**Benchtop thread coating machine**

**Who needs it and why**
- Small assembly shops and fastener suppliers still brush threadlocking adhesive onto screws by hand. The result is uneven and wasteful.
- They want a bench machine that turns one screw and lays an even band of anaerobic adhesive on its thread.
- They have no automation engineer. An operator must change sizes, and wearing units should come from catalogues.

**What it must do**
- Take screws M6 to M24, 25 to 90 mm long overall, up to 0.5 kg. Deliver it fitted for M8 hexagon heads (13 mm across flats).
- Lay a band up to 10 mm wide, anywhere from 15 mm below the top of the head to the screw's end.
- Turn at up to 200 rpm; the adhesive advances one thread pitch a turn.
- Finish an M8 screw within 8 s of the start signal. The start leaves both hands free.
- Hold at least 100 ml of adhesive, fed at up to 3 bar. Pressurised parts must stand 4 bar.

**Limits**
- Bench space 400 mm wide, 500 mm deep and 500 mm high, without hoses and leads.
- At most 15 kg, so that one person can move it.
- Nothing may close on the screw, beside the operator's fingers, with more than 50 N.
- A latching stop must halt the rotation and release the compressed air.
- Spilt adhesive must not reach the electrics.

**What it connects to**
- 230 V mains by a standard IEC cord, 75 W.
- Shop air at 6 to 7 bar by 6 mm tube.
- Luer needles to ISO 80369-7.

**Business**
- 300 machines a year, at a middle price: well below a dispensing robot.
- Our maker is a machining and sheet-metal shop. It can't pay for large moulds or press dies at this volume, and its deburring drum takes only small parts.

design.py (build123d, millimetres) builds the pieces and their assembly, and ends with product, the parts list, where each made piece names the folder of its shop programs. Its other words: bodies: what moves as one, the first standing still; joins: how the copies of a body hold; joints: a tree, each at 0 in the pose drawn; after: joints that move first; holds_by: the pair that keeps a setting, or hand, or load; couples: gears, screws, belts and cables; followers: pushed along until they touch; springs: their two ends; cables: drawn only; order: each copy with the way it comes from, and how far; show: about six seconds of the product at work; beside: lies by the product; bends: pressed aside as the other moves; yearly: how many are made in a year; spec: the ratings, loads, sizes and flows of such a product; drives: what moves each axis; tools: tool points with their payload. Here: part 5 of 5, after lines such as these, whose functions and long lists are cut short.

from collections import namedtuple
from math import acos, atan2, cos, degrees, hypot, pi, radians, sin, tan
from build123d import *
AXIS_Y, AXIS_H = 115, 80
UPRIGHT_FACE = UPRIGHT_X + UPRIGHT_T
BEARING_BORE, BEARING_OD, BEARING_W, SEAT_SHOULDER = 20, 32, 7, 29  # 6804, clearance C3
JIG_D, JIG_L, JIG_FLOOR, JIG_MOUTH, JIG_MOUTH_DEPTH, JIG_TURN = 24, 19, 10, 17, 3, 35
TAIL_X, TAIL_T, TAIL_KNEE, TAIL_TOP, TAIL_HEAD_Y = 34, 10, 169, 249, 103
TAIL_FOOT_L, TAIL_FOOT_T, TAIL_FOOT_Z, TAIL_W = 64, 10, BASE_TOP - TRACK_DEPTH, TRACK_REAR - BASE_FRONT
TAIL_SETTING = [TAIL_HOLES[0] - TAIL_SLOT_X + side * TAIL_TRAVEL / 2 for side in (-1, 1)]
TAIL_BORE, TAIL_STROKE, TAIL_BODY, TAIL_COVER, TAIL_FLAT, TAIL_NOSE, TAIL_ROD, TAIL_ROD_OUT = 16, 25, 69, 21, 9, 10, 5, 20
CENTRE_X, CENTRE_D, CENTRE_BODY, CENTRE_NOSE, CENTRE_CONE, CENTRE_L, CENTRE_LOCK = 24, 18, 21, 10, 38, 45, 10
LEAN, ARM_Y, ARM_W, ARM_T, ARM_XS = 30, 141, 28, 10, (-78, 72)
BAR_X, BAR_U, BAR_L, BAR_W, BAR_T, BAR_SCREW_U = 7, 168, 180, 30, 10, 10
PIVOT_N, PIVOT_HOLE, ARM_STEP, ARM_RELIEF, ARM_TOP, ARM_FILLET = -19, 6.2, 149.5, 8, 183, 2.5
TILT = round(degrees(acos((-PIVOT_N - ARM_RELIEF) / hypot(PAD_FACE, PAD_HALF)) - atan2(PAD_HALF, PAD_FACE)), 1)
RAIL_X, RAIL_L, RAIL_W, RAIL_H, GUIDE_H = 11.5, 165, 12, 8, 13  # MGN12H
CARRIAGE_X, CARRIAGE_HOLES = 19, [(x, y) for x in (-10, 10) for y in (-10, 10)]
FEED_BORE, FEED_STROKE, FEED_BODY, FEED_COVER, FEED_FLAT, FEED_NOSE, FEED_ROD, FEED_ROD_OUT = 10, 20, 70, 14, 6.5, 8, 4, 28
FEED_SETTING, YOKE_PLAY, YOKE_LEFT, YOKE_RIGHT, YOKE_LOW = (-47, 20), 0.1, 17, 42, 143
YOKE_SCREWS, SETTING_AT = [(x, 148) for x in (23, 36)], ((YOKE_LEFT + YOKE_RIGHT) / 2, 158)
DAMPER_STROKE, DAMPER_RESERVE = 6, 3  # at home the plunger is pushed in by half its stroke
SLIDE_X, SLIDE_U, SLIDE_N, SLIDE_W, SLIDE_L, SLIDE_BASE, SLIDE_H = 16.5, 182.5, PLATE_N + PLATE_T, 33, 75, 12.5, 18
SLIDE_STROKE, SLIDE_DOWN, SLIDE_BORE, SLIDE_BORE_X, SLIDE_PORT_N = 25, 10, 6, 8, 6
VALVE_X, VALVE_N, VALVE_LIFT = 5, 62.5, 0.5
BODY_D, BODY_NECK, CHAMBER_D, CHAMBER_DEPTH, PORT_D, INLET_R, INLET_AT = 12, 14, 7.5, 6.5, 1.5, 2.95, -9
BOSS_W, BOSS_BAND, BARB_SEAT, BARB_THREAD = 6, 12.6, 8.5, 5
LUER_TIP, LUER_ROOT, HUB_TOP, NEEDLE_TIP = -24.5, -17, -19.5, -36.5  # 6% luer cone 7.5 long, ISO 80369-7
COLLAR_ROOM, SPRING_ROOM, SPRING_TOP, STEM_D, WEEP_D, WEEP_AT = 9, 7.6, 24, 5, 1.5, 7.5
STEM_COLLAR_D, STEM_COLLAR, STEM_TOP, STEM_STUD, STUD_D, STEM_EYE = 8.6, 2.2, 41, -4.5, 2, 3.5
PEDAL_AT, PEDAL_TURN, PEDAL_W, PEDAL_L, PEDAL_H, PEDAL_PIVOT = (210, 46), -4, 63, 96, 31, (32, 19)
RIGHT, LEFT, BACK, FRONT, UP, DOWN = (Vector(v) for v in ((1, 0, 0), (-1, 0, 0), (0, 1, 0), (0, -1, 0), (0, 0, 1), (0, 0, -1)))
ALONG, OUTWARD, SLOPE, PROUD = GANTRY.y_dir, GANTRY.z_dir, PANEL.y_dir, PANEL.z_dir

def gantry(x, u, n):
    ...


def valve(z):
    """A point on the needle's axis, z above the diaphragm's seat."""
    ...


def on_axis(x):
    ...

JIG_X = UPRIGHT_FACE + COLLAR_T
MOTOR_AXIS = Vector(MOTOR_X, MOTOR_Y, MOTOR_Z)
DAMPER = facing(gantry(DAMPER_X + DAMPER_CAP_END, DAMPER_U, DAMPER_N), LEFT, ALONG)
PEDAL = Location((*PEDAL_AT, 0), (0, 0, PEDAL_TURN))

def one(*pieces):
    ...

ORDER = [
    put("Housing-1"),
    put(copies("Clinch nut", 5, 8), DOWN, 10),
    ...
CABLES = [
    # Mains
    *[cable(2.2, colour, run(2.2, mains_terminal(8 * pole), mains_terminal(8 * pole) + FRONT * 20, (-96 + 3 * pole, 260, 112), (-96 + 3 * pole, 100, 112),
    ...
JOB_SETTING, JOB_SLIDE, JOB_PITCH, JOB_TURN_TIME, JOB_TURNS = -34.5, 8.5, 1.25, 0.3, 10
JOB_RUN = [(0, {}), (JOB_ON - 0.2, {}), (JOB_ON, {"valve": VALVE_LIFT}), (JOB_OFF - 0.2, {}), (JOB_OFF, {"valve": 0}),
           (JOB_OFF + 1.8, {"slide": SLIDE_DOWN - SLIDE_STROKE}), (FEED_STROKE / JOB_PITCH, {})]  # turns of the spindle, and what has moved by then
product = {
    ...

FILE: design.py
    "joints": [
        {"name": "spindle", "type": "hinge", "on": "frame", "moves": "spindle", "at": on_axis(UPRIGHT_FACE - BEARING_W), "axis": RIGHT},
        {"name": "motor", "type": "hinge", "on": "frame", "moves": "motor rotor", "at": MOTOR_AXIS, "axis": RIGHT},
        # Fully left it clamps a part 11 long. Each further pair of holes puts the range 19 to the right, and the third takes a part 100 long
        {"name": "tail setting", "type": "slide", "on": "frame", "moves": "tailstock", "at": [TAIL_X, AXIS_Y, TAIL_FOOT_Z], "axis": RIGHT,
         "range": TAIL_SETTING, "holds_by": ["Tail clamp screw-1", "Tail foot-1"]},
        {"name": "tail", "type": "slide", "on": "tailstock", "moves": "tail rod", "at": on_axis(TAIL_X + TAIL_T), "axis": LEFT, "range": [0, TAIL_STROKE]},
        {"name": "centre", "type": "hinge", "on": "tail rod", "moves": "centre", "at": on_axis(CENTRE_X - CENTRE_LOCK), "axis": RIGHT},
        {"name": "tilt", "type": "hinge", "on": "frame", "moves": "crossbar", "at": gantry(ARM_XS[1] + ARM_T, BAR_U, PIVOT_N), "axis": RIGHT,
         "range": [-TILT, TILT], "holds_by": ["Tilt block-2", "Arm-2"]},
        # With the feed's stroke, the needle reaches from the jig's face to 97 from the socket's floor
        {"name": "feed setting", "type": "slide", "on": "crossbar", "moves": "feed cylinder", "at": gantry(*SETTING_AT, 0), "axis": RIGHT,
         "range": FEED_SETTING, "holds_by": ["Setting screw-1", "Crossbar-1"]},
        # The carriage is driven from the cylinder, but runs on the crossbar's rail
        {"name": "feed", "type": "slide", "on": "feed cylinder", "moves": "carriage", "at": gantry(CARRIAGE_X, BAR_U, BAR_T + RAIL_H), "axis": LEFT, "range": [0, FEED_STROKE]},
        {"name": "damper", "type": "slide", "on": "feed cylinder", "moves": "plunger", "at": DAMPER.position, "axis": LEFT,
         "range": [-DAMPER_RESERVE, DAMPER_STROKE - DAMPER_RESERVE]},
        # The controller lowers the head only over the work, and the stroke adjuster sets its lower end to the thread's diameter
        {"name": "slide", "type": "slide", "on": "carriage", "moves": "head", "at": gantry(SLIDE_X, SLIDE_U, SLIDE_N + SLIDE_BASE), "axis": -ALONG,
         "range": [SLIDE_DOWN - SLIDE_STROKE, SLIDE_DOWN], "after": {"feed setting": JOB_SETTING, "feed": FEED_STROKE}},
        {"name": "valve", "type": "slide", "on": "head", "moves": "stem", "at": valve(SPRING_TOP), "axis": ALONG, "range": [0, VALVE_LIFT]},
        # The treadle is held up by the foot switch's own return spring
        {"name": "pedal", "type": "hinge", "on": "frame", "moves": "treadle", "at": Plane(PEDAL).from_local_coords((0, *PEDAL_PIVOT)), "axis": Plane(PEDAL).x_dir,
         "range": [0, 5], "holds_by": ["Pedal base-1", "Pedal treadle-1"]},
    ],
    "couples": [{"follows": "motor", "drive": "spindle", "between": ["Pulley-2", "Pulley-1"], "belt": "Belt-1"}],
    "followers": [{"joint": "damper", "between": ["Damper plunger-1", "Carriage plate-1"], "toward": 1}],
    "springs": [{"copy": "Valve spring-1", "from": ["stem", valve(STEM_COLLAR)], "to": ["head", valve(SPRING_TOP)]}],
    "bends": [["Diaphragm-1", name] for name in one("Poppet", "Valve stem")],
    # Cylinder forces at the regulated 5 bar: rated on the rod side, peak on the full bore. The tail moves at 2 bar both ways.
    "drives": [
        {"joint": "spindle", "by": ["Motor stator-1", "Motor rotor-1"], "rated": 0.9, "peak": 1.2, "speed": 1200},
        {"joint": "tail", "by": ["Tail cylinder-1", "Tail rod-1"], "rated": 36, "peak": 40, "speed": 60},
        {"joint": "feed", "by": ["Feed cylinder-1", "Feed rod-1"], "rated": 33, "peak": 39, "speed": 60},
        {"joint": "slide", "by": ["Slide base-1", "Slide table-1"], "rated": 21, "peak": 28, "speed": 80},
        {"joint": "valve", "by": ["Valve cylinder-1", "Valve rod-1"], "rated": 50, "peak": 56, "speed": 50},
    ],
    "tools": [{"on": "Jig-1", "at": on_axis(JIG_X + JIG_L), "payload_kg": 0.5}, {"on": "Needle-1", "at": valve(NEEDLE_TIP), "payload_kg": 0.02}],
    "cables": CABLES,
    "order": ORDER,
    "beside": one("Pedal base", "Pedal pin", "Pedal treadle", "Wall plug"),
    # The feed is set for a right-hand M8 screw 35 long. One cycle: clamp, run out, needle down, and home against the rear throttle at one even speed,
    # a pitch a turn; the valve is open for ten turns, and the head lifts while the run goes on
    "show": [
        {"move": {"slide": SLIDE_DOWN - SLIDE_STROKE, "feed setting": JOB_SETTING}, "seconds": 0.7},
        {"move": {"pedal": 5}, "seconds": 0.2},
        {"move": {"pedal": 0, "tail": 11}, "seconds": 0.3},
        {"move": {"feed": FEED_STROKE}, "seconds": 0.4},
        {"move": {"slide": JOB_SLIDE}, "seconds": 0.4},
        *[{"move": {"spindle": -360 * turns, "feed": FEED_STROKE - JOB_PITCH * turns, **more}, "seconds": round(JOB_TURN_TIME * (turns - before), 2), "steady": True}
          for (before, _), (turns, more) in zip(JOB_RUN, JOB_RUN[1:])],
        {"move": {"tail": 0}, "seconds": 0.3},
        {"move": {"slide": 0, "feed setting": 0}, "seconds": 0.6},
    ],
    "spec": {
        "grams": 12500,
        "volts": 230, "watts": 75,
        "loads": [{"in": "Pot body-1", "bar": 4}],
        "flows": [{"of": "adhesive", "bar": 3, "in": valve(INLET_AT) + RIGHT * (BARB_SEAT + 6), "out": valve(NEEDLE_TIP + 1),
                   "open": {"valve": VALVE_LIFT}, "shut": {"valve": 0}, "bore": 0.5}],
    },
}
